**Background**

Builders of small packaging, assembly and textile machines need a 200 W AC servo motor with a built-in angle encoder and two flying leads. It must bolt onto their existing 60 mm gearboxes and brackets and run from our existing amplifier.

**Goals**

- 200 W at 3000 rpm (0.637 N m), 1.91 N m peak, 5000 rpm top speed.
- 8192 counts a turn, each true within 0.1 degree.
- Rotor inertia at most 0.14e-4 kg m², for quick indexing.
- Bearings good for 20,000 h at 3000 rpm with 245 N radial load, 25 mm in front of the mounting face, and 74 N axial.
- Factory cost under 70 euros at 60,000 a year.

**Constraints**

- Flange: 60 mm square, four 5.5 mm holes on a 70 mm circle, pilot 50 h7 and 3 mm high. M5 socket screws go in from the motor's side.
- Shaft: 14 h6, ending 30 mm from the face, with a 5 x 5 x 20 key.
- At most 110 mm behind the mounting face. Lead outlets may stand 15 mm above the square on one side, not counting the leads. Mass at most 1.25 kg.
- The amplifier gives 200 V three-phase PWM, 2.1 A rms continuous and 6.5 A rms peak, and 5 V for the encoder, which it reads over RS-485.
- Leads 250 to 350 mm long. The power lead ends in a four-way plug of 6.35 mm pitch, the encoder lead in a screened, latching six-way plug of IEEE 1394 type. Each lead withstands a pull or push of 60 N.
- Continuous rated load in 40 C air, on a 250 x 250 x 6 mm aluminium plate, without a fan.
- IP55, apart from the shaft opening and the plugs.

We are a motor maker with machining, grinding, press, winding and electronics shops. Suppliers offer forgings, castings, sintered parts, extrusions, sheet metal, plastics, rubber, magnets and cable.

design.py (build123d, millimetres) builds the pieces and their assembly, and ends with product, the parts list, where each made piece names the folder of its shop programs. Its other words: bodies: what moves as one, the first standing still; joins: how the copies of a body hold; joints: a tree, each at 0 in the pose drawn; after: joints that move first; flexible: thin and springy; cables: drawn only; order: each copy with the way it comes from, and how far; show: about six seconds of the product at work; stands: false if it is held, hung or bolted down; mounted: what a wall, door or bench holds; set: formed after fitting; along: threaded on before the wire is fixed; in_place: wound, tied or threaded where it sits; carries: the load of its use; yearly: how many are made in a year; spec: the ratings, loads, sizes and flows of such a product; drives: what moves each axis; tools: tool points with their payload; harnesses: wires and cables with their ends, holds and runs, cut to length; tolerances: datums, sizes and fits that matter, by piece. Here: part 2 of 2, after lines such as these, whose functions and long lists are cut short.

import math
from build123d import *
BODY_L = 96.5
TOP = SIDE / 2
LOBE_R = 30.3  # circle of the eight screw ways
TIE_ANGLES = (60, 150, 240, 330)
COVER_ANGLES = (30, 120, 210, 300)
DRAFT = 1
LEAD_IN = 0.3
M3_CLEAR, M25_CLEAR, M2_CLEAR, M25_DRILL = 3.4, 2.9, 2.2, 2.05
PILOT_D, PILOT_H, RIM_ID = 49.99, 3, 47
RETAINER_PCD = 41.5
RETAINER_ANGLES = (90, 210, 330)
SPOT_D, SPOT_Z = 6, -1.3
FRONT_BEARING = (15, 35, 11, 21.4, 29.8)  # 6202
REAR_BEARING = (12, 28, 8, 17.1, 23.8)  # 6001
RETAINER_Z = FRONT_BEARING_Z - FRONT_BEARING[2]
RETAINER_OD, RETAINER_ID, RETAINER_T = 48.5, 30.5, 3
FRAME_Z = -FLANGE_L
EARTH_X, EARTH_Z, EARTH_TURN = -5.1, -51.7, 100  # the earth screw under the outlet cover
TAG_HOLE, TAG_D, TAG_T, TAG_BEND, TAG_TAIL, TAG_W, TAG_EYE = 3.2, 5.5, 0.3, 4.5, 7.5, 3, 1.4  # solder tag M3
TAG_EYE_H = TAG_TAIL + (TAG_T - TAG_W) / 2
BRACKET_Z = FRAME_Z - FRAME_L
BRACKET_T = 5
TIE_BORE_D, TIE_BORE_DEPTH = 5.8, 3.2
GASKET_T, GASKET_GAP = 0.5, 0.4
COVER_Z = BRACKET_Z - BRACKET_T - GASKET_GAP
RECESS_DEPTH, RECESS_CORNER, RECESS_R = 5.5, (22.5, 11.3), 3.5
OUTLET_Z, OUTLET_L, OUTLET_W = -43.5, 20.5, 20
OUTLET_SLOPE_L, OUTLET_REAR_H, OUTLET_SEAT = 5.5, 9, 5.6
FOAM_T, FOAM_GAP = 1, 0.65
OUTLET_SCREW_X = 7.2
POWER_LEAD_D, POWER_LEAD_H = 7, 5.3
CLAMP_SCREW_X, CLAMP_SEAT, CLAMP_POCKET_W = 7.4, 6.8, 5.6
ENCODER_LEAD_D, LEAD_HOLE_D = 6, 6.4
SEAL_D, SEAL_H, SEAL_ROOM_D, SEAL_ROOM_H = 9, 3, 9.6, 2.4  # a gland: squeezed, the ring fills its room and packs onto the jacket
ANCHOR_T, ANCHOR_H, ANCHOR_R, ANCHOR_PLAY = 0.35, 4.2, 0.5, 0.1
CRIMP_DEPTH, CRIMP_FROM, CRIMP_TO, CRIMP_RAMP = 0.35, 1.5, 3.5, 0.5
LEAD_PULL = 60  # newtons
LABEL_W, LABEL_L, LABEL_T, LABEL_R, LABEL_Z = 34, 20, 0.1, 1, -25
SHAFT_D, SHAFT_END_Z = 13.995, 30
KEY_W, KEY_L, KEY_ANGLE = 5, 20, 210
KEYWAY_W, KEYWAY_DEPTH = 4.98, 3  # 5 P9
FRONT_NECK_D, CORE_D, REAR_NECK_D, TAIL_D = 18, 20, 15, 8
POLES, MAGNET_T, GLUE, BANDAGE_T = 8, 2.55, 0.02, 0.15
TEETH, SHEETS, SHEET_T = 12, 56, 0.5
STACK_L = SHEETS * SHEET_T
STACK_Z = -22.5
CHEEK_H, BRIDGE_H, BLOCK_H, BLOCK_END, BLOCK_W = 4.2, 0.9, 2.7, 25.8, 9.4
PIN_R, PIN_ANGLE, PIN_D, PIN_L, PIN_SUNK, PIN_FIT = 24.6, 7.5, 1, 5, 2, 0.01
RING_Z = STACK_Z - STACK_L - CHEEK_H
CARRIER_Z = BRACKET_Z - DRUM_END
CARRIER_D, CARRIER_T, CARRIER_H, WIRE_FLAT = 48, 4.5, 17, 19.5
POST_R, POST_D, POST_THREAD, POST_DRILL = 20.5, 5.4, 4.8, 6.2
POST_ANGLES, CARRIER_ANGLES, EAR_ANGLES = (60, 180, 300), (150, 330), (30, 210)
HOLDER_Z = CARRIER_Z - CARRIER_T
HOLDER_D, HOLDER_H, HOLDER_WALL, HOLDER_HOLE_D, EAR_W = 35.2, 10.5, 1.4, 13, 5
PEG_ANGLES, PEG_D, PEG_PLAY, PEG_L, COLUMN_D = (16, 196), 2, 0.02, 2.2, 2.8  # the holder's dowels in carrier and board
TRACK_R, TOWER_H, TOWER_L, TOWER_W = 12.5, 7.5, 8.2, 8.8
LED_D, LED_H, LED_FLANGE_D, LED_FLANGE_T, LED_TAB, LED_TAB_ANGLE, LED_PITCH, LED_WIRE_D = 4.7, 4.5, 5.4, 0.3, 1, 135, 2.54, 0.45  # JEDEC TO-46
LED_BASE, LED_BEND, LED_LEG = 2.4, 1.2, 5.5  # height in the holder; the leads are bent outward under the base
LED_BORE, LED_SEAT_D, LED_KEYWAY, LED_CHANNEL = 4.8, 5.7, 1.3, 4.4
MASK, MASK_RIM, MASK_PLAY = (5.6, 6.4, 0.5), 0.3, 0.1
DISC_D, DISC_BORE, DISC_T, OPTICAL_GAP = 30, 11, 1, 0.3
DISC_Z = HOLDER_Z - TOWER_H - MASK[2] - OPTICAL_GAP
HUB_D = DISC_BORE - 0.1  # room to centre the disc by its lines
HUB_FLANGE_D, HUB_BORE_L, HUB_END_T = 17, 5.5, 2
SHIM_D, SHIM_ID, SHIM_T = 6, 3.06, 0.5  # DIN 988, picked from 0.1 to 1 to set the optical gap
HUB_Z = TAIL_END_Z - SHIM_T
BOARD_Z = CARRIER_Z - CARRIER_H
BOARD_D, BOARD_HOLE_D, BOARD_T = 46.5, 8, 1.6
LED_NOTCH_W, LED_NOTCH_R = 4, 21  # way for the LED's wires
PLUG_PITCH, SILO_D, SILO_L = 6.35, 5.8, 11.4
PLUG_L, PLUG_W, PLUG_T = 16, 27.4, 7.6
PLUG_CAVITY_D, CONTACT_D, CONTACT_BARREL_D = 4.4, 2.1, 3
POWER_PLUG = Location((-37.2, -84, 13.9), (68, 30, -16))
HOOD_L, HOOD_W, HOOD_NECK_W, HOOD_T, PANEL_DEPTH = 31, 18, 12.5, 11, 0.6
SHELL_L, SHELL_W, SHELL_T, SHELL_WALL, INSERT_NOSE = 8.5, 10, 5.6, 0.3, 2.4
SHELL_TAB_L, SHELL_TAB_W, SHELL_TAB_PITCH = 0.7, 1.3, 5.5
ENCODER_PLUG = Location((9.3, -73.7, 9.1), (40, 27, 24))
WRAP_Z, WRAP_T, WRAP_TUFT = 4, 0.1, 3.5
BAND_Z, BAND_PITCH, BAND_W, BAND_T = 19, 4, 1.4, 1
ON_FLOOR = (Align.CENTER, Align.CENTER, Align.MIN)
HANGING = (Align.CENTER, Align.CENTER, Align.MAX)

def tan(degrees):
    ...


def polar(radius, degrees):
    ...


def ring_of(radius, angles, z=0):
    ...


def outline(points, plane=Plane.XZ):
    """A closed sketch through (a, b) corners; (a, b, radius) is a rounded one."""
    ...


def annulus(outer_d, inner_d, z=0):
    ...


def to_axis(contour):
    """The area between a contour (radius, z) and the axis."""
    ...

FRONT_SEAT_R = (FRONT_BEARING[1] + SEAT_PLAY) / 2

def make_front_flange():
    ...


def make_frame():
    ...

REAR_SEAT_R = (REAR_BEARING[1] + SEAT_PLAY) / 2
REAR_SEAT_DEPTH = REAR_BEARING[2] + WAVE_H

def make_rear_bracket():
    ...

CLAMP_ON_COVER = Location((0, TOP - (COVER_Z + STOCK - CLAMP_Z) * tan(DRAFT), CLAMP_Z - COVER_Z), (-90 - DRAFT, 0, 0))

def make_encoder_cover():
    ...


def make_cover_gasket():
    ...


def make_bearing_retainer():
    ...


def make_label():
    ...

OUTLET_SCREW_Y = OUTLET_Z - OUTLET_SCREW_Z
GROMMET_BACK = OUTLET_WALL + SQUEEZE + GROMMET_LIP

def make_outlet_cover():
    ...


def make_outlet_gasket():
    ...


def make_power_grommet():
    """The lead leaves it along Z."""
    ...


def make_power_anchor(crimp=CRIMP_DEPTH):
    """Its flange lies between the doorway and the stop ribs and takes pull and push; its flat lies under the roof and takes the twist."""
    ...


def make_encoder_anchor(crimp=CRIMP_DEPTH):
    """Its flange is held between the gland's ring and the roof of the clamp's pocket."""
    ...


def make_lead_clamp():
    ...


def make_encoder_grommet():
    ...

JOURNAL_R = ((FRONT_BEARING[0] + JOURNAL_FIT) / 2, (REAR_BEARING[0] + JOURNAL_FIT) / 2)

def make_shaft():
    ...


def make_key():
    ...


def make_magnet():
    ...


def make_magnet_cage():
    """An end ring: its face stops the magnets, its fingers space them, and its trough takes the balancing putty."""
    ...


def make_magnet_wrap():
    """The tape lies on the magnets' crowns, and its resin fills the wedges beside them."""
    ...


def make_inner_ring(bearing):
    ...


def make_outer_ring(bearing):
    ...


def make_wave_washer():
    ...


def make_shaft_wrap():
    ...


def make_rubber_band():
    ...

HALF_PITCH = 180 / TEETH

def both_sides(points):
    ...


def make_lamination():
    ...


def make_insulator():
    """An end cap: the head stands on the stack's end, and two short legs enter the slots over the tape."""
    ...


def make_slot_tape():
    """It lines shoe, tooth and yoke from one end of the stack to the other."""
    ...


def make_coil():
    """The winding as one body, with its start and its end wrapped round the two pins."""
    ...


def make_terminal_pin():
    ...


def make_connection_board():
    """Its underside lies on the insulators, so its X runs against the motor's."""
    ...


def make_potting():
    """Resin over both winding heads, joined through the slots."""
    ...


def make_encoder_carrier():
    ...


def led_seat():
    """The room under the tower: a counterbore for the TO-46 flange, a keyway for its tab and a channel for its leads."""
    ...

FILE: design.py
def make_optics_holder():
    """A black cup round the disc, with a tower for the LED and the mask, and two columns that dowel carrier and board to it."""
    r, lean, peg, board = HOLDER_D / 2, HOLDER_H * tan(DRAFT), (PEG_D - PEG_PLAY) / 2, BOARD_Z - HOLDER_Z + LEAD_IN
    with BuildPart() as column:
        revolve(to_axis([
            (peg - LEAD_IN, PEG_L), (peg, PEG_L - LEAD_IN), (peg, 0), (COLUMN_D / 2, 0), (COLUMN_D / 2 + board * tan(DRAFT), board),
            (peg, board), (peg, board - PEG_L + LEAD_IN), (peg - LEAD_IN, board - PEG_L)]), Axis.Z)
    with BuildPart() as holder:
        revolve(outline([(HOLDER_HOLE_D / 2, 0), (r, 0), (r - lean, -HOLDER_H), (r - HOLDER_WALL + lean, -HOLDER_H), (r - HOLDER_WALL, -HOLDER_WALL, 0.6), (HOLDER_HOLE_D / 2 + 0.05, -HOLDER_WALL)]), Axis.Z)
        with BuildSketch():  # each ear carries a screw and a column
            with PolarLocations(POST_R + EAR_W / 2, 2, (EAR_ANGLES[0] + PEG_ANGLES[0]) / 2):
                RectangleRounded(EAR_W + 2.2, EAR_W + 4.2, 1.5, align=(Align.MAX, Align.CENTER))
        extrude(amount=-HOLDER_WALL, taper=DRAFT)
        with Locations(ring_of(POST_R, EAR_ANGLES)):
            Hole(M2_CLEAR / 2)
        with Locations(ring_of(POST_R, PEG_ANGLES)):
            add(column.part)
        with BuildSketch():
            with Locations((TRACK_R, 0)):
                RectangleRounded(TOWER_L, TOWER_W, 0.8)
        extrude(amount=-TOWER_H - MASK_RIM, taper=DRAFT)
        add(led_seat(), mode=Mode.SUBTRACT)
        with Locations((TRACK_R, 0, -TOWER_H)):
            Cone(LED_BORE / 2, LED_BORE / 2 + TOWER_H * tan(DRAFT), TOWER_H, align=ON_FLOOR, mode=Mode.SUBTRACT)
            Box(MASK[0] + MASK_PLAY, MASK[1] + MASK_PLAY, MASK_RIM, align=HANGING, mode=Mode.SUBTRACT)
    return holder.part


def make_led():
    """Its origin is the middle of its base."""
    can, flange = LED_D / 2, LED_FLANGE_D / 2
    with BuildPart() as led:
        revolve(to_axis([(flange, 0), (flange, -LED_FLANGE_T), (can, -LED_FLANGE_T), (can, 1 - LED_H), (can - 0.4, 1 - LED_H), (can - 0.4, -LED_H, 0.9)]), Axis.Z)
        Box(flange + LED_TAB, LED_TAB, LED_FLANGE_T, rotation=(0, 0, LED_TAB_ANGLE), align=(Align.MIN, Align.CENTER, Align.MAX))
        for y in (-LED_PITCH / 2, LED_PITCH / 2):
            with BuildLine() as lead:
                FilletPolyline((0, y, 0), (0, y, LED_BEND), (LED_LEG, y, LED_BEND), radius=0.5)
            with BuildSketch():
                with Locations((0, y)):
                    Circle(LED_WIRE_D / 2)
            sweep(path=lead.wire())
    return led.part


def make_mask():
    with BuildPart() as mask:
        Box(*MASK, align=HANGING)
    return mask.part


def make_code_disc():
    with BuildPart() as disc:
        extrude(annulus(DISC_D, DISC_BORE), amount=-DISC_T)
    return disc.part


HUB_SEAT = DISC_Z - DISC_T - HUB_Z
HUB_CONTOUR = [(HUB_D / 2 - LEAD_IN, HUB_BORE_L), (HUB_D / 2, HUB_BORE_L - LEAD_IN), (HUB_D / 2, HUB_SEAT), (HUB_FLANGE_D / 2, HUB_SEAT), (HUB_FLANGE_D / 2, -HUB_END_T)]
HUB_BORE_CONTOUR = [(TAIL_D / 2 + LEAD_IN, HUB_BORE_L), (TAIL_D / 2, HUB_BORE_L - LEAD_IN), (TAIL_D / 2, 0)]


def make_gap_shim():
    with BuildPart() as shim:
        extrude(annulus(SHIM_D, SHIM_ID), amount=SHIM_T)
    return shim.part


def make_disc_hub():
    """Its origin is the floor of the bore, which the screw clamps over the shim to the shaft's end."""
    with BuildPart() as hub:
        revolve(to_axis(HUB_CONTOUR), Axis.Z)
        revolve(to_axis(HUB_BORE_CONTOUR), Axis.Z, mode=Mode.SUBTRACT)
        Hole(M3_CLEAR / 2)
    return hub.part


def make_encoder_board():
    """Its underside faces the disc, so its X runs against the motor's."""
    with BuildPart() as board:
        with BuildSketch():
            Circle(BOARD_D / 2)
            with Locations((0, WIRE_FLAT)):
                RectangleRounded(12, 12, 2, align=(Align.CENTER, Align.MIN), mode=Mode.SUBTRACT)
            Circle(BOARD_HOLE_D / 2, mode=Mode.SUBTRACT)
            with Locations(ring_of(POST_R, [180 - a for a in POST_ANGLES])):
                Circle(M2_CLEAR / 2, mode=Mode.SUBTRACT)
            with Locations(ring_of(POST_R, [180 - a for a in PEG_ANGLES])):
                Circle(PEG_D / 2, mode=Mode.SUBTRACT)
            with Locations((-LED_NOTCH_R, 0)):
                RectangleRounded(2 * LED_NOTCH_W, LED_NOTCH_W, 1, align=(Align.MAX, Align.CENTER), mode=Mode.SUBTRACT)
        extrude(amount=BOARD_T)
    return board.part


# ---------------------------------------------------------------- plugs: the lead leaves along +X from the origin

PLUG_WAYS = [(1.5 - k) * PLUG_PITCH for k in range(4)]


def make_power_plug():
    edge = PLUG_W / 2
    with BuildPart() as plug:
        Box(PLUG_L, PLUG_W, PLUG_T, align=(Align.MAX, Align.CENTER, Align.CENTER))
        with BuildSketch(Plane.YZ.offset(-PLUG_L)):
            with Locations([(y, 0) for y in PLUG_WAYS]):
                Circle(SILO_D / 2)
            with GridLocations(3 * PLUG_PITCH + SILO_D / 2, 0, 2, 1):  # the square-backed end silos key the plug
                Rectangle(SILO_D / 2, SILO_D)
        extrude(amount=-SILO_L)
        with Locations((-PLUG_L - 1, 0, 0)):  # webs between the silos
            with GridLocations(0, PLUG_PITCH, 1, 3):
                Box(2, 0.8, SILO_D)
        with Locations((-1, 0, PLUG_T / 2)):  # finger rib
            Box(2, 17, 1.6, align=ON_FLOOR)
        with Locations((-PLUG_L / 2, PLUG_WAYS[0] + 1, PLUG_T / 2)):  # rib that marks way 1
            Box(PLUG_L, 1.2, 0.8, align=ON_FLOOR)
        latch = [(-16, -1), (-13.5, -1), (-13.5, 2), (-6, 2), (-5.5, 4.6), (-7, 3.8), (-24, 3.8), (-24, 2.6), (-22.5, 0), (-21, 0), (-21, 1.6), (-16, 1.6)]
        for s in (-1, 1):
            extrude(outline([(x, s * (edge + y)) for x, y in latch], Plane.XY), amount=2.8, both=True)
        for start, length, d in ((0, 10, PLUG_CAVITY_D), (-10, 6, CONTACT_BARREL_D - 0.04), (-PLUG_L, SILO_L, PLUG_CAVITY_D)):
            with BuildSketch(Plane.YZ.offset(start)):  # contact cavities
                with Locations([(y, 0) for y in PLUG_WAYS]):
                    Circle(d / 2)
            extrude(amount=-length, mode=Mode.SUBTRACT)
    return plug.part


def make_power_contact():
    with BuildPart() as contact:
        revolve(outline([(-3, 0), (-3, CONTACT_BARREL_D / 2), (-17, CONTACT_BARREL_D / 2), (-17.5, CONTACT_D / 2), (-26, CONTACT_D / 2, 0.9), (-26, 0)], Plane.XY), Axis.X)
    return contact.part


def shell_section(inset, x):
    w, t = SHELL_W / 2 - inset, SHELL_T / 2 - inset
    return outline([(-w, -t), (w - 1.2, -t), (w, 1.2 - t), (w, t - 1.2), (w - 1.2, t), (-w, t)], Plane.YZ.offset(x))


def make_plug_hood():
    wide, neck = HOOD_W / 2, HOOD_NECK_W / 2
    with BuildPart() as hood:
        extrude(outline(both_sides([(0, neck), (-7.5, neck), (-8, neck - 0.6), (-14, neck - 0.6), (-17, wide), (-HOOD_L, wide)]), Plane.XY), amount=HOOD_T / 2, both=True)
        chamfer([e for f in hood.faces().filter_by(Plane.XY) for e in f.edges()], 0.4)
        button = [(-8.2, neck - 1), (-8.2, wide - 0.7), (-9.2, wide - 0.7), (-13.4, neck + 0.5), (-16.6, wide - 0.8), (-16.6, neck - 1)]
        hook = [(1 - HOOD_L, wide - 0.3), (-HOOD_L - 4.8, wide - 0.3), (-HOOD_L - 4.8, wide - 2), (-HOOD_L - 3.6, wide - 3), (-HOOD_L - 2.4, wide - 3), (-HOOD_L - 2.4, wide - 2.3), (1 - HOOD_L, wide - 2.3)]
        for points in (button, hook):
            for s in (-1, 1):
                extrude(outline([(x, s * y) for x, y in points], Plane.XY), amount=3, both=True)
        with BuildSketch(Plane.XY.offset(HOOD_T / 2), Plane.XY.offset(PANEL_DEPTH - HOOD_T / 2)):  # thumb panels
            with Locations((-23.3, 0)):
                RectangleRounded(7.2, 14, 1)
        extrude(amount=-PANEL_DEPTH, mode=Mode.SUBTRACT)
        with Locations([(x, s * y, HOOD_T / 2) for x, y in ((-23.6, wide), (-3.4, neck)) for s in (-1, 1)]):  # windows of the snaps
            Box(2.2, 1.8, 7, mode=Mode.SUBTRACT)
        extrude(shell_section(0, -HOOD_L), amount=10, mode=Mode.SUBTRACT)
    return hood.part


def make_plug_shell():
    with BuildPart() as shell:
        extrude(shell_section(0, -SHELL_L), amount=SHELL_L + 10)
        extrude(shell_section(SHELL_WALL, -SHELL_L), amount=SHELL_L + 10, mode=Mode.SUBTRACT)
        with Locations((-SHELL_L, 0, SHELL_T / 2)):  # tabs that lie in the insert's nose
            with GridLocations(0, SHELL_TAB_PITCH, 1, 2):
                Box(2 * SHELL_TAB_L, SHELL_TAB_W, SHELL_WALL, align=HANGING)
        with Locations((-3.4, -0.6, SHELL_T / 2)):  # dimple
            Cone(0.4, 0.8, 0.2, align=HANGING, mode=Mode.SUBTRACT)
    return shell.part


def make_plug_insert():
    with BuildPart() as insert:
        extrude(shell_section(-0.5, -SHELL_L), amount=-INSERT_NOSE)
        chamfer(insert.faces().sort_by(Axis.X)[0].edges(), 0.6)
        extrude(shell_section(SHELL_WALL, -SHELL_L), amount=SHELL_L + 10)
        with Locations((-SHELL_L, 0, SHELL_T / 2 - SHELL_WALL)):  # notches for the shell's tabs
            with GridLocations(0, SHELL_TAB_PITCH, 1, 2):
                Box(2 * SHELL_TAB_L, SHELL_TAB_W, 1, align=ON_FLOOR, mode=Mode.SUBTRACT)
        with Locations((-SHELL_L, 0, 0)):  # mouth with three contacts a side
            Box(10, 7, 1.8, mode=Mode.SUBTRACT)
            with GridLocations(0, 2, 1, 3):
                Box(10, 0.9, 2.8, mode=Mode.SUBTRACT)
    return insert.part


# ---------------------------------------------------------------- screws: head diameter, head height

CAP_HEAD, BUTTON_HEAD = (5.5, 3), (5.7, 1.65)  # ISO 4762 M3, ISO 7380 M3
PAN_HEAD = {2: (4, 1.6), 2.5: (5, 2.1), 3: (5.6, 2.4)}  # ISO 7045
LOCK_WASHER = (6.2, 3.6, 0.8)  # DIN 127 B M3, pressed flat: outside, inside, thickness


def screw_section(d, length, head, crown):
    return to_axis([(0.38 * d, -length), (d / 2, 0.12 * d - length), (d / 2, 0), (head[0] / 2, 0), (head[0] / 2, head[1], crown)])


def make_earth_washer():
    outside, inside, thickness = LOCK_WASHER
    with BuildPart() as washer:
        extrude(annulus(outside, inside), amount=thickness)
        with Locations(Location((outside / 2, 0, thickness / 2), (30, 0, 0))):  # the slanting split
            Box(outside / 2, 0.25, 4 * thickness, mode=Mode.SUBTRACT)
    return washer.part


def make_earth_tag():
    with BuildPart() as tag:
        with BuildSketch():
            Circle(TAG_D / 2)
            Rectangle(TAG_BEND + TAG_T / 2, TAG_W, align=(Align.MIN, Align.CENTER))
            Circle(TAG_HOLE / 2, mode=Mode.SUBTRACT)
        extrude(amount=TAG_T)
        with BuildSketch(Plane.YZ.offset(TAG_BEND - TAG_T / 2)):
            Rectangle(TAG_W, TAG_EYE_H, align=(Align.CENTER, Align.MIN))
            with Locations((0, TAG_EYE_H)):
                Circle(TAG_W / 2)
                Circle(TAG_EYE / 2, mode=Mode.SUBTRACT)
        extrude(amount=TAG_T)
    return tag.part


def make_socket_screw(length, head=CAP_HEAD, crown=0.3, key=2.5):
    with BuildPart() as screw:
        revolve(screw_section(3, length, head, crown), Axis.Z)
        with BuildSketch(Plane.XY.offset(head[1])):
            RegularPolygon(key / 2, 6, major_radius=False)
        extrude(amount=-0.55 * head[1], mode=Mode.SUBTRACT)
    return screw.part


def make_pan_screw(d, length):
    head = PAN_HEAD[d]
    with BuildPart() as screw:
        revolve(screw_section(d, length, head, 0.55 * head[1]), Axis.Z)
        with BuildSketch(Plane.XY.offset(head[1])):
            Rectangle(d, d / 4)
            Rectangle(d / 4, d)
        extrude(amount=-0.55 * head[1], mode=Mode.SUBTRACT)
    return screw.part


# ---------------------------------------------------------------- places

MOTOR = Location(Plane(origin=(0, 0, TOP), x_dir=(0, 1, 0), z_dir=(1, 0, 0)))
REARWARD = Rot(0, 180, 0)


def at(z, x=0, y=0, turn=0):
    return MOTOR * Location((x, y, z), (0, 0, turn))


def around(radius, angles, z):
    return [at(z, *polar(radius, a)) for a in angles]


OUTLET = at(OUTLET_Z, y=TOP + FOAM_GAP) * Rot(-90, 0, 0)
CLAMP = at(COVER_Z) * CLAMP_ON_COVER
TOOTH_PLACES = [at(STACK_Z, turn=2 * HALF_PITCH * k) for k in range(TEETH)]
EARTH = at(EARTH_Z, EARTH_X, TOP) * Rot(-90, 0, EARTH_TURN)
POWER_ANCHOR = OUTLET * Location((0, GROMMET_BACK + ANCHOR_T, POWER_LEAD_H), (90, 0, 0))
ENCODER_ANCHOR = CLAMP * Pos(0, 0, SEAL_ROOM_H)
LED = at(HOLDER_Z - LED_BASE, TRACK_R)
STACK_ENDS = (Location(), Location((0, 0, -STACK_L), (180, 0, 0)))
GASKET_SUNK = (GASKET_T - GASKET_GAP) / 2

if __name__ == "__main__":
    lamination, insulator, coil, pin, magnet, contact = make_lamination(), make_insulator(), make_coil(), make_terminal_pin(), make_magnet(), make_power_contact()
    cage, tape = make_magnet_cage(), make_slot_tape()
    tie_bolt, retainer_screw = make_socket_screw(55), make_socket_screw(16, BUTTON_HEAD, 1.4, 2)
    cover_screw, m25_screw, m2_screw = make_pan_screw(3, 35), make_pan_screw(2.5, 10), make_pan_screw(2, 5)
    assembly = Compound(children=[
        at(FRAME_Z) * make_frame(),  # Frame-1
        at(0) * make_front_flange(),  # Front flange-1
        at(BRACKET_Z) * make_rear_bracket(),  # Rear bracket-1
        at(COVER_Z) * make_encoder_cover(),  # Encoder cover-1
        at(COVER_Z - GASKET_SUNK) * make_cover_gasket(),  # Cover gasket-1
        at(RETAINER_Z - RETAINER_T) * make_bearing_retainer(),  # Bearing retainer-1
        at(LABEL_Z, y=TOP) * Rot(-90, 0, 0) * make_label(),  # Label-1
        *[place * retainer_screw for place in around(RETAINER_PCD / 2, RETAINER_ANGLES, SPOT_Z)],  # Retainer screw
        *[place * REARWARD * tie_bolt for place in around(LOBE_R, TIE_ANGLES, BRACKET_Z - BRACKET_T + TIE_BORE_DEPTH)],  # Tie bolt
        *[place * REARWARD * cover_screw for place in around(LOBE_R, COVER_ANGLES, RECESS_DEPTH - BODY_L)],  # Cover screw
        EARTH * make_earth_tag(),  # Earth tag-1
        EARTH * Pos(0, 0, TAG_T) * make_earth_washer(),  # Earth washer-1
        EARTH * Pos(0, 0, TAG_T + LOCK_WASHER[2]) * make_pan_screw(3, 4),  # Earth screw-1
        at(0, turn=KEY_ANGLE) * make_shaft(),  # Shaft-1
        at(SHAFT_END_Z - KEY_L / 2, turn=KEY_ANGLE) * Location((SHAFT_D / 2 - KEYWAY_DEPTH, 0, 0), (0, 90, 0)) * make_key(),  # Key-1
        *[at(STACK_Z, turn=360 / POLES * k) * magnet for k in range(POLES)],  # Magnet
        *[at(STACK_Z) * end * cage for end in STACK_ENDS],  # Magnet cage
        at(STACK_Z) * make_magnet_wrap(),  # Magnet wrap-1
        at(RETAINER_Z) * make_inner_ring(FRONT_BEARING),  # Front bearing inner ring-1
        at(RETAINER_Z) * make_outer_ring(FRONT_BEARING),  # Front bearing outer ring-1
        at(BRACKET_Z - REAR_BEARING[2]) * make_inner_ring(REAR_BEARING),  # Rear bearing inner ring-1
        at(BRACKET_Z - REAR_BEARING[2]) * make_outer_ring(REAR_BEARING),  # Rear bearing outer ring-1
        at(BRACKET_Z - REAR_SEAT_DEPTH) * make_wave_washer(),  # Wave washer-1
        *[place * Pos(0, 0, -SHEET_T * (k + 1)) * lamination for place in TOOTH_PLACES for k in range(SHEETS)],  # Lamination
        *[place * end * insulator for place in TOOTH_PLACES for end in STACK_ENDS],  # Insulator
        *[place * end * Pos(0, 0, -STACK_L / 2) * tape for place in TOOTH_PLACES for end in STACK_ENDS],  # Slot tape
        *[place * coil for place in TOOTH_PLACES],  # Coil
        *[place * Pos(p) * pin for place in TOOTH_PLACES for p in ring_of(PIN_R, (-PIN_ANGLE, PIN_ANGLE), PIN_SUNK - BLOCK_H - STACK_L)],  # Terminal pin
        at(RING_Z) * REARWARD * make_connection_board(),  # Connection board-1
        at(STACK_Z) * make_potting(),  # Potting-1
        at(CARRIER_Z) * make_encoder_carrier(),  # Encoder carrier-1
        *[place * REARWARD * m25_screw for place in around(POST_R, CARRIER_ANGLES, HOLDER_Z)],  # Carrier screw
        at(HOLDER_Z) * make_optics_holder(),  # Optics holder-1
        *[place * REARWARD * m2_screw for place in around(POST_R, EAR_ANGLES, HOLDER_Z - HOLDER_WALL)],  # Holder screw
        LED * make_led(),  # LED-1
        at(HOLDER_Z - TOWER_H, TRACK_R) * make_mask(),  # Mask-1
        at(HUB_Z) * make_gap_shim(),  # Gap shim-1
        at(HUB_Z) * make_disc_hub(),  # Disc hub-1
        at(DISC_Z) * make_code_disc(),  # Code disc-1
        at(HUB_Z - HUB_END_T) * REARWARD * make_socket_screw(8),  # Hub screw-1
        at(BOARD_Z) * REARWARD * make_encoder_board(),  # Encoder board-1
        *[place * REARWARD * m2_screw for place in around(POST_R, POST_ANGLES, BOARD_Z - BOARD_T)],  # Board screw
        OUTLET * make_outlet_cover(),  # Outlet cover-1
        OUTLET * Pos(0, 0, -(FOAM_T + FOAM_GAP) / 2) * make_outlet_gasket(),  # Outlet gasket-1
        OUTLET * Rot(90, 0, 0) * make_power_grommet(),  # Power grommet-1
        POWER_ANCHOR * make_power_anchor(),  # Power anchor-1
        *[OUTLET * Pos(s * OUTLET_SCREW_X, OUTLET_SCREW_Y, OUTLET_SEAT) * m25_screw for s in (-1, 1)],  # Outlet screw
        CLAMP * make_lead_clamp(),  # Lead clamp-1
        CLAMP * Pos(0, 0, (SEAL_ROOM_H - SEAL_H) / 2) * make_encoder_grommet(),  # Encoder grommet-1
        ENCODER_ANCHOR * make_encoder_anchor(),  # Encoder anchor-1
        *[CLAMP * Pos(s * CLAMP_SCREW_X, 0, CLAMP_SEAT) * m25_screw for s in (-1, 1)],  # Clamp screw
        POWER_PLUG * make_power_plug(),  # Power plug-1
        *[POWER_PLUG * Pos(0, y, 0) * contact for y in PLUG_WAYS],  # Power contact
        ENCODER_PLUG * make_plug_hood(),  # Encoder plug hood-1
        ENCODER_PLUG * Pos(-HOOD_L, 0, 0) * make_plug_shell(),  # Encoder plug shell-1
        ENCODER_PLUG * Pos(-HOOD_L, 0, 0) * make_plug_insert(),  # Encoder plug insert-1
        at(WRAP_Z, turn=KEY_ANGLE) * make_shaft_wrap(),  # Shaft wrap-1
        at(BAND_Z, turn=KEY_ANGLE) * make_rubber_band(),  # Rubber band-1
    ])


# ---------------------------------------------------------------- product

def spot(place, x=0, y=0, z=0):
    return [round(v, 3) for v in (place * Pos(x, y, z)).position]


def way(place, x=0, y=0, z=0):
    return [round(v, 5) for v in ((place * Pos(x, y, z)).position - place.position).normalized()]


def copies(name, count):
    return [f"{name}-{k + 1}" for k in range(count)]


def put(names, side, travel):
    return {"put": [names] if isinstance(names, str) else names, "from": side, "travel": travel}


def sheet(tooth, k):
    return f"Lamination-{tooth % TEETH * SHEETS + k + 1}"


def pair(name, tooth):
    return [f"{name}-{2 * tooth + 1}", f"{name}-{2 * tooth + 2}"]


def limits(radius, z, nominal, lower, upper):
    """The ISO 286 limits of a round face, counted from the size as drawn."""
    return {"at": [-radius, 0, z], "size": [round(nominal + deviation - 2 * radius, 3) for deviation in (lower, upper)]}


FRONT, REAR, ABOVE = [1, 0, 0], [-1, 0, 0], [0, 0, 1]
CLAMP_UP = way(CLAMP, z=1)


def tooth_joins(t):
    coil = f"Coil-{t + 1}"
    return [
        *[[sheet(t, k), sheet(t, k + 1), "press"] for k in range(SHEETS - 1)],  # the interlocks
        *[[sheet(t, k), "Frame-1", "glue"] for k in (0, SHEETS // 2, SHEETS - 1)],  # the hot frame is shrunk onto every sheet, over retaining compound
        *[[tape, sheet(t, SHEETS // 2), "glue"] for tape in pair("Slot tape", t)],
        *[[coil, insulator, "linked"] for insulator in pair("Insulator", t)],  # wound tight over both halves
        *[[pin, other, how] for pin in pair("Terminal pin", t) for other, how in ((pair("Insulator", t)[1], "press"), (coil, "solder"), ("Connection board-1", "solder"))],
        *[["Potting-1", other, "glue"] for other in (coil, sheet(t, 0), sheet(t, SHEETS - 1))]]  # the resin makes one ring of the teeth


def tooth_steps(t):
    front, rear = pair("Insulator", t)
    return {"group": f"tooth {t + 1}", "steps": [
        {"put": [sheet(t, 0)]}, *[put(sheet(t, k), REAR, 5) for k in range(1, SHEETS)],  # in the die, one at each stroke: the stack leaves the press as one part
        *[put(tape, way(TOOTH_PLACES[t], y=side), 10) for tape, side in zip(pair("Slot tape", t), (1, -1))],
        put(front, FRONT, 20), put(rear, REAR, 20), put(pair("Terminal pin", t), REAR, 8), {"put": [f"Coil-{t + 1}"], "in_place": "wound"}]}


POWER_WAY = [[-32, 1, 68], [-24, 5.5, 72.5], [-15, 16, 76], [-3, 33, 74.5], [14, 52, 67.5], [35, 58, 57], [51, 55, 43], [64, 44, 27], [67, 21, 11], [63, 1, 5], [56, -17, 4], [43, -36, 4], [26, -53, 4], [8, -66, 4]]
ENCODER_WAY = [[-68.5, 1.2, 78], [-63, 4.2, 84], [-55, 10.3, 88], [-43.6, 19.8, 90.5], [-30, 28, 91], [-10, 37, 88], [11, 41, 81], [33, 40, 70], [50, 34, 56], [60, 21, 39], [62, 1, 24], [55, -19, 15], [44, -39, 11], [28, -57, 10]]
# The m5 journals take 0.011 of the bearings' radial clearance, so that is C3
FRONT_BEARING_BOUGHT = {"bought": "ball bearing 6202-2Z/C3, 15 x 35 x 11", "material": "bearing steel 100Cr6", "finish": "steel"}
REAR_BEARING_BOUGHT = {"bought": "ball bearing 6001-2Z/C3, 12 x 28 x 8", "material": "bearing steel 100Cr6", "finish": "steel"}
POWER_PLUG_NAME = "Universal Mate-N-Lok plug, 4 ways, with crimp pins, 600 V 15 A"
ENCODER_PLUG_NAME = "IEEE 1394 latching cable plug, 6 ways, screened"
WAIST = (CRIMP_FROM + CRIMP_TO) / 2
JACKET_END = [-13, -78, 4]
POWER_CORES = [("U", "red", 2.1), ("V", "white", 2.1), ("W", "blue", 2.1), ("PE", "green", 0)]
ENCODER_CORES = [("+5V", "1", "red", 0.15), ("GND", "2", "black", 0.15), ("SHIELD", "3", "green", 0), ("PS+", "5", "blue", 0.03), ("PS-", "6", "white", 0.03)]

product = {
    "name": "200 W AC servo motor with encoder",
    "yearly": 60000,
    "pieces": {
        "Frame": {"folder": "frame", "material": "aluminium 6063-T6", "finish": "black paint"},
        "Front flange": {"folder": "front_flange", "material": "aluminium A380", "finish": "aluminium", "inside": "black paint"},  # black on all cast faces, bright only where it is turned
        "Rear bracket": {"folder": "rear_bracket", "material": "aluminium A380", "finish": "black paint"},
        "Encoder cover": {"folder": "encoder_cover", "material": "aluminium A380", "finish": "black paint"},
        "Cover gasket": {"folder": "cover_gasket", "material": "rubber NBR", "finish": "dark grey rubber"},
        "Bearing retainer": {"folder": "bearing_retainer", "material": "steel DC01", "finish": "zinc steel"},
        "Label": {"folder": "label", "material": "PET", "finish": "white plastic"},
        "Shaft": {"folder": "shaft", "material": "steel C45", "finish": "bright steel"},
        "Lamination": {"folder": "lamination", "material": "electrical steel M400-50A", "finish": "steel"},
        "Insulator": {"folder": "insulator", "material": "PA6-GF30 V0", "finish": "#e8e2cf plastic"},
        "Connection board": {"folder": "connection_board", "material": "FR4", "finish": "green plastic"},
        "Encoder carrier": {"folder": "encoder_carrier", "material": "aluminium A380", "finish": "aluminium"},
        "Optics holder": {"folder": "optics_holder", "material": "PBT-GF30", "finish": "black plastic"},
        "Disc hub": {"folder": "disc_hub", "material": "aluminium 6061-T6", "finish": "aluminium"},
        "Encoder board": {"folder": "encoder_board", "material": "FR4", "finish": "green plastic"},
        "Outlet cover": {"folder": "outlet_cover", "material": "PBT-GF30 V0", "finish": "black plastic"},
        "Outlet gasket": {"folder": "outlet_gasket", "material": "foam", "finish": "black rubber"},  # closed-cell nitrile
        "Power grommet": {"folder": "power_grommet", "material": "rubber NBR", "finish": "black rubber"},
        "Lead clamp": {"folder": "lead_clamp", "material": "PBT-GF30 V0", "finish": "black plastic"},
        "Encoder grommet": {"folder": "encoder_grommet", "material": "rubber NBR", "finish": "black rubber"},
        "Power anchor": {"folder": "power_anchor", "material": "brass C260", "finish": "brass", "set": True},
        "Encoder anchor": {"folder": "encoder_anchor", "material": "brass C260", "finish": "brass", "set": True},
        "Magnet cage": {"folder": "magnet_cage", "material": "PBT-GF30", "finish": "black plastic"},
        "Key": {"bought": "square-ended parallel key DIN6885 B 5 x 5 x 20, steel C45", "material": "steel C45", "finish": "bright steel", "grams": 3.92},
        "Magnet": {"bought": "neodymium arc magnet N45SH, R10 x 2.55 x 28, 36.5 degrees, crown R7.3, oriented through its thickness, unmagnetised", "material": "neodymium", "finish": "nickel", "grams": 3.57},
        "Magnet wrap": {"bought": "glass fibre banding tape with epoxy", "material": "glass fibre", "finish": "#c9c5ae plastic", "grams": 1.47},
        "Front bearing inner ring": {**FRONT_BEARING_BOUGHT, "grams": 13},
        "Front bearing outer ring": {**FRONT_BEARING_BOUGHT, "grams": 32},  # with balls, cage and shields
        "Rear bearing inner ring": {**REAR_BEARING_BOUGHT, "grams": 6},
        "Rear bearing outer ring": {**REAR_BEARING_BOUGHT, "grams": 16},  # with balls, cage and shields
        "Wave washer": {"bought": "wave spring washer for bearing 6001, 27.6 x 23 x 0.3, 40 N", "material": "spring steel", "finish": "bright steel", "grams": 0.431, "flexible": True},
        "Coil": {"bought": "enamelled copper wire 0.45 mm, grade 2, class F, 63 turns, 0.52 ohm", "material": "copper", "finish": "copper", "grams": 7.1},  # the wire is bought, and wound on the tooth
        "Slot tape": {"bought": "polyester insulating tape 28 x 0.06, class B, 5 kV", "material": "PET", "finish": "yellow plastic", "grams": 0.04},

        "Terminal pin": {"bought": "tinned brass terminal pin 1 x 5, barbed", "material": "brass C260", "finish": "tin", "grams": 0.03},
        "Potting": {"bought": "epoxy potting resin, class F", "material": "epoxy", "finish": "clear", "grams": 22},
        "LED": {"bought": "infrared LED 850 nm 50 mA with collimating lens, TO-46", "material": "steel", "finish": "brass", "grams": 0.3},
        "Mask": {"bought": "chrome-on-glass encoder reticle, 2048 lines", "material": "glass", "finish": "clear", "grams": 0.05},
        "Code disc": {"bought": "chrome-on-glass code disc 30 x 11 x 1, 2048 lines with index and pole tracks", "material": "glass", "finish": "clear", "grams": 1.5},
        "Power plug": {"bought": POWER_PLUG_NAME, "material": "PA6", "finish": "#e4e3da plastic", "grams": 4.5},
        "Power contact": {"bought": POWER_PLUG_NAME, "material": "brass C260", "finish": "tin", "grams": 0.4},
        "Encoder plug hood": {"bought": ENCODER_PLUG_NAME, "material": "PBT-GF30", "finish": "#7c8a8a plastic", "grams": 5},
        "Encoder plug shell": {"bought": ENCODER_PLUG_NAME, "material": "steel DC01", "finish": "steel", "grams": 1.3},
        "Encoder plug insert": {"bought": ENCODER_PLUG_NAME, "material": "PBT-GF30", "finish": "black plastic", "grams": 1.5},
        "Shaft wrap": {"bought": "rust-inhibiting polyethylene film 0.1 mm", "material": "LDPE", "finish": "clear", "grams": 0.2, "flexible": True},
        "Rubber band": {"bought": "rubber band 1.4 x 1, doubled", "material": "rubber NR", "finish": "#e0a04a rubber", "grams": 0.2},
        "Gap shim": {"bought": "shim ring 3 x 6 x 0.5, steel, DIN 988", "material": "steel strip, cold rolled", "finish": "steel", "grams": 0.083},
        "Earth tag": {"bought": "solder tag M3, tail bent up 90 deg", "material": "brass, tinned", "finish": "tinned", "grams": 0.105},
        "Earth washer": {"bought": "spring lock washer M3, DIN 127 B, 3.1 x 6.2 x 0.8", "material": "zinc steel", "finish": "zinc steel", "grams": 0.114},
        "Tie bolt": {"bought": "ISO4762 M3x55", "finish": "blackened steel"},
        "Retainer screw": {"bought": "ISO7380 M3x16", "finish": "blackened steel"},
        "Hub screw": {"bought": "ISO4762 M3x8"},
        "Cover screw": {"bought": "ISO7045 M3x35", "finish": "blackened steel"},
        "Earth screw": {"bought": "ISO7045 M3x4"},
        "Carrier screw": {"bought": "ISO7045 M2.5x10"},
        "Outlet screw": {"bought": "ISO7045 M2.5x10", "finish": "blackened steel"},
        "Clamp screw": {"bought": "ISO7045 M2.5x10"},
        "Holder screw": {"bought": "ISO7045 M2x5"},
        "Board screw": {"bought": "ISO7045 M2x5"},
    },
    "bodies": {
        "stator": ["Frame-1"],
        "rotor": ["Shaft-1", "Key-1", *copies("Magnet", POLES), *copies("Magnet cage", 2), "Magnet wrap-1", "Front bearing inner ring-1", "Rear bearing inner ring-1", "Gap shim-1", "Disc hub-1", "Code disc-1", "Hub screw-1", "Shaft wrap-1", "Rubber band-1"],
    },
    "joins": [
        *[join for t in range(TEETH) for join in tooth_joins(t)],
        *[[magnet, other, "glue"] for magnet in copies("Magnet", POLES) for other in ("Shaft-1", "Magnet wrap-1")],
        *[[cage, "Shaft-1", "glue"] for cage in copies("Magnet cage", 2)],
        ["Front bearing inner ring-1", "Shaft-1", "press"], ["Rear bearing inner ring-1", "Shaft-1", "press"], ["Key-1", "Shaft-1", "press"],
        ["Code disc-1", "Disc hub-1", "glue"], ["LED-1", "Optics holder-1", "glue"], ["Mask-1", "Optics holder-1", "glue"], ["Label-1", "Frame-1", "glue"],
        ["Rubber band-1", "Shaft-1", "tie"], ["Rubber band-1", "Shaft wrap-1", "tie"],  # the stretched band holds the film on the shaft; both come off before use
        # Not listed: sealant on the frame's two joint faces and under the retainer screws, and thread locker on all screws but the earth screw
        # Tightening in N m: tie bolts 1, hub screw 0.9, cover and earth screws 0.6, retainer screws 0.25, M2.5 and M2 screws 0.15
    ],
    "tolerances": {
        "Shaft": {"features": [
            limits(SHAFT_D / 2, SHAFT_END_Z - KEY_L, round(SHAFT_D), -0.011, 0),  # h6
            limits(JOURNAL_R[0], RETAINER_Z + FRONT_BEARING[2] / 2, FRONT_BEARING[0], 0.007, 0.015),  # m5
            limits(JOURNAL_R[1], BRACKET_Z - REAR_BEARING[2] / 2, REAR_BEARING[0], 0.007, 0.015)]},  # m5
        "Front flange": {"features": [
            limits(PILOT_D / 2, PILOT_H / 2, round(PILOT_D), -0.025, 0),  # h7
            limits(FRONT_SEAT_R, RETAINER_Z + FRONT_BEARING[2] / 2, FRONT_BEARING[1], 0, 0.025)]},  # H7
        "Rear bracket": {"features": [limits(REAR_SEAT_R, -REAR_BEARING[2] / 2, REAR_BEARING[1], 0, 0.021)]},  # H7
    },
    "joints": [{"name": "shaft", "type": "hinge", "on": "stator", "moves": "rotor", "at": spot(MOTOR), "axis": FRONT}],
    "drives": [{"joint": "shaft", "by": ["Coil-1", "Magnet-1"], "rated": 0.637, "peak": 1.91, "speed": 30000, "brake": False}],
    "tools": [{"on": "Shaft-1", "at": spot(MOTOR, z=SHAFT_END_Z - 5), "payload_kg": 25}],
    # Supply: the amplifier feeds U, V and W with 200 V PWM, 2.1 A rms and 6.5 A at peak, through the power lead; its fourth core earths the frame.
    # It feeds the encoder board with 5 V, 0.15 A through the encoder lead, and reads the angle on the pair PS+ and PS-. The board feeds the LED with 20 to 45 mA, as its light asks.
    # The lead's screen lies on the plug's shell, and its drain wire reaches the housing through the board's socket and a plated screw hole.
    # Fuses, overload protection and the stop circuit are the amplifier's. The angle from the disc's index to the poles is measured at the test and kept in the encoder's memory.
    "harnesses": [
        {"name": "Power lead", "after": "@power lead end",
         "ends": {
             "plug": {"on": "Power plug-1", "drawn": "Power plug-1", "by": "Mini-Fit 1x4", "at": spot(POWER_PLUG), "out": way(POWER_PLUG, 1), "row": way(POWER_PLUG, y=-1), "pins": {str(k): spot(POWER_PLUG, 0, y) for k, y in enumerate(PLUG_WAYS, 1)}},
             "fan": {"by": "strip", "at": JACKET_END, "along": [-0.72, -0.69, -0.06]},
             "inside": {"by": "strip", "at": spot(POWER_ANCHOR, z=-0.6), "along": REAR},
             "phases": {"board": "Connection board-1", "ref": "J1", "out": FRONT},
             "earth": {"on": "Earth tag-1", "by": "solder", "at": spot(EARTH, TAG_BEND, 0, TAG_EYE_H), "out": way(EARTH, -1)}},  # hooked through the eye
         "holds": {"anchor": {"by": "Power anchor-1", "at": spot(POWER_ANCHOR, z=WAIST), "along": FRONT}},
         "runs": [
             ["inside", 3, "anchor", 274, *POWER_WAY, "fan"],
             ["fan", 28, "plug"], ["inside", 8, "phases"], ["inside", 12, "earth"]],  # the earth core is the last to come taut
         "cables": [{"kind": "4x0.5 flex cable 105 C", "d": POWER_LEAD_D, "from": "fan", "to": "inside", "amps": 2.1}],  # the wires below are its own cores, unbroken from end to end
         "wires": [
             *[[net, f"plug.{k}", f"fan.{k}", f"AWG20 {colour} PTFE", amps] for k, (net, colour, amps) in enumerate(POWER_CORES, 1)],
             *[[net, f"inside.{k}", f"phases.{k}" if amps else "earth.1", f"AWG20 {colour} PTFE", amps] for k, (net, colour, amps) in enumerate(POWER_CORES, 1)]]},
        {"name": "LED lead", "after": "LED-1",
         "ends": {
             "led": {"on": "LED-1", "by": "solder", "at": spot(LED, LED_LEG, 0, LED_BEND), "out": way(MOTOR, 1), "row": way(MOTOR, y=-1), "pitch": LED_PITCH},
             "board": {"board": "Encoder board-1", "ref": "J2", "after": "Board screw-1"}},
         "runs": [["led", 24, spot(MOTOR, LED_NOTCH_R + 1.5, 0, BOARD_Z), "board"]],
         "wires": [["+5V", "board.1", "led.1", "AWG28 red PTFE", 0.05], ["LED", "board.2", "led.2", "AWG28 black PTFE", 0.05]]},
        {"name": "Encoder lead", "after": "Lead clamp-1",
         "ends": {
             "plug": {"on": "Encoder plug insert-1", "drawn": "Encoder plug hood-1", "by": "push-pull 6", "at": spot(ENCODER_PLUG), "out": way(ENCODER_PLUG, 1)},
             "inside": {"by": "strip", "at": spot(CLAMP, z=-4), "along": way(CLAMP, z=-1)},
             "board": {"board": "Encoder board-1", "ref": "J1", "fitted_in_place": True, "after": "Cover gasket-1"}},
         "holds": {"anchor": {"by": "Encoder anchor-1", "at": spot(ENCODER_ANCHOR, z=WAIST), "along": CLAMP_UP}},
         "runs": [
             {"via": ["inside", 9, "anchor", 298, *ENCODER_WAY, "plug"], "dressed": True},
             ["inside", 45, spot(MOTOR, 0, 22, -79), spot(MOTOR, -7, 19, -88), spot(MOTOR, -9, 16, -92), spot(MOTOR, -1, 20, -91.5), "board"]],
         "cables": [{"kind": "4x0.14 screened cable 105 C", "d": ENCODER_LEAD_D, "from": "plug", "to": "inside", "amps": 0.15}],  # the wires below are its two twisted pairs, on the same pins at the plug, and its sleeved drain wire
         "wires": [[net, f"inside.{pin}", f"board.{pin}", f"AWG26 {colour}", amps] for net, pin, colour, amps in ENCODER_CORES]},
    ],
    "order": [
        *[tooth_steps(t) for t in range(TEETH)],
        {"group": "wound stator", "steps": [
            {"put": ["@tooth 1"]}, *[put(f"@tooth {t + 1}", REAR, 45) for t in range(1, TEETH)],
            put("Connection board-1", REAR, 10), {"put": ["Potting-1"], "in_place": "poured"}]},  # the locked ring is held round on a mandrel, and potted on it under vacuum
        {"group": "rotor and flange", "steps": [
            {"put": ["Shaft-1"]}, put("Magnet cage-1", FRONT, 60),
            *[put(f"Magnet-{k + 1}", way(MOTOR, *polar(1, 360 / POLES * k)), 10) for k in range(POLES)], put("Magnet cage-2", REAR, 35),
            {"put": ["Magnet wrap-1"], "in_place": "wound"},  # then cured, balanced to G2.5 with putty in both troughs, and magnetised north and south in turn in an eight-pole fixture
            put(["Front bearing inner ring-1", "Front bearing outer ring-1"], FRONT, 50), put("Front flange-1", FRONT, 50),
            put("Bearing retainer-1", REAR, 70), put(copies("Retainer screw", 3), FRONT, 20)]},
        {"group": "bracket", "steps": [{"put": ["Rear bracket-1"]}, put("Wave washer-1", FRONT, 15)]},
        {"group": "optics", "steps": [
            {"put": ["Optics holder-1"]}, put("LED-1", FRONT, 10), put("Encoder carrier-1", FRONT, 20), put(copies("Holder screw", 2), REAR, 20),
            put("Mask-1", REAR, 10)]},  # on a mandrel in the carrier's register, the mask is set within 0.005 under a microscope, and its glue cured by light
        {"group": "disc", "steps": [{"put": ["Disc hub-1"]}, put("Code disc-1", FRONT, 10), put("Gap shim-1", FRONT, 10)]},  # the hub turns on a mandrel, and the disc's lines are centred within 0.005 before its glue is cured
        {"group": "power lead end", "steps": [{"put": ["Power grommet-1"]}, put("Power anchor-1", REAR, 10)]},  # the anchor is crimped on the jacket, and the grommet drawn over it
        {"put": ["Frame-1"]},
        put("@wound stator", REAR, 50),  # into the frame, which induction has brought to 200 C for 0.15 of play
        put("@rotor and flange", FRONT, 75),
        put(["Rear bearing inner ring-1", "Rear bearing outer ring-1"], REAR, 25),
        put("@bracket", REAR, 25), put(copies("Tie bolt", 4), REAR, 60),
        put("Outlet gasket-1", ABOVE, 15), put("Earth tag-1", ABOVE, 15), put("Earth washer-1", ABOVE, 15), put("Earth screw-1", ABOVE, 15),
        put("@power lead end", ABOVE, 15), put("Outlet cover-1", ABOVE, 15), put(copies("Outlet screw", 2), ABOVE, 20),
        put("@optics", REAR, 20), put(copies("Carrier screw", 2), REAR, 25),
        put("@disc", REAR, 15), put("Hub screw-1", REAR, 15),
        put("Encoder board-1", REAR, 10), put(copies("Board screw", 3), REAR, 10),
        put("Cover gasket-1", REAR, 30), put("Encoder cover-1", REAR, 30), put(copies("Cover screw", 4), REAR, 45),
        put("Encoder grommet-1", CLAMP_UP, 10), put("Encoder anchor-1", CLAMP_UP, 10), put("Lead clamp-1", CLAMP_UP, 15),  # all three come threaded on the lead, the anchor crimped
        put(copies("Clamp screw", 2), CLAMP_UP, 20),
        put(["Power plug-1", *copies("Power contact", 4)], ABOVE, 30),
        put(["Encoder plug hood-1", "Encoder plug shell-1", "Encoder plug insert-1"], ABOVE, 30),
        put("Label-1", ABOVE, 5), put("Key-1", way(MOTOR, *polar(1, KEY_ANGLE)), 10),
        {"put": ["Shaft wrap-1"], "in_place": "wound"}, {"put": ["Rubber band-1"], "in_place": "wound"},  # the band is doubled and stretched over the end
    ],
    "show": [
        {"move": {"shaft": 90}, "seconds": 0.7}, {"move": {"shaft": 270}, "seconds": 0.9}, {"move": {"shaft": -180}, "seconds": 1.4},
        {"move": {"shaft": 1080}, "seconds": 3, "steady": True}],
    "carries": [{"on": ["Shaft-1"], "newtons": 245}, {"on": ["Shaft-1"], "newtons": 74, "way": REAR}],
    "stands": False,
    "mounted": ["Front flange-1"],
    "spec": {"grams": 1100, "volts": 200, "watts": 200, "ip": 55, "mates": [["Front flange-1", "PCD 70"]], "loads": [
        {"joint": "shaft", "newton_metres": 1.91},
        {"on": "Power anchor-1", "newtons": LEAD_PULL, "way": FRONT, "at": spot(POWER_ANCHOR, z=WAIST)},
        {"on": "Encoder anchor-1", "newtons": LEAD_PULL, "way": CLAMP_UP, "at": spot(ENCODER_ANCHOR, z=WAIST)}]},
}
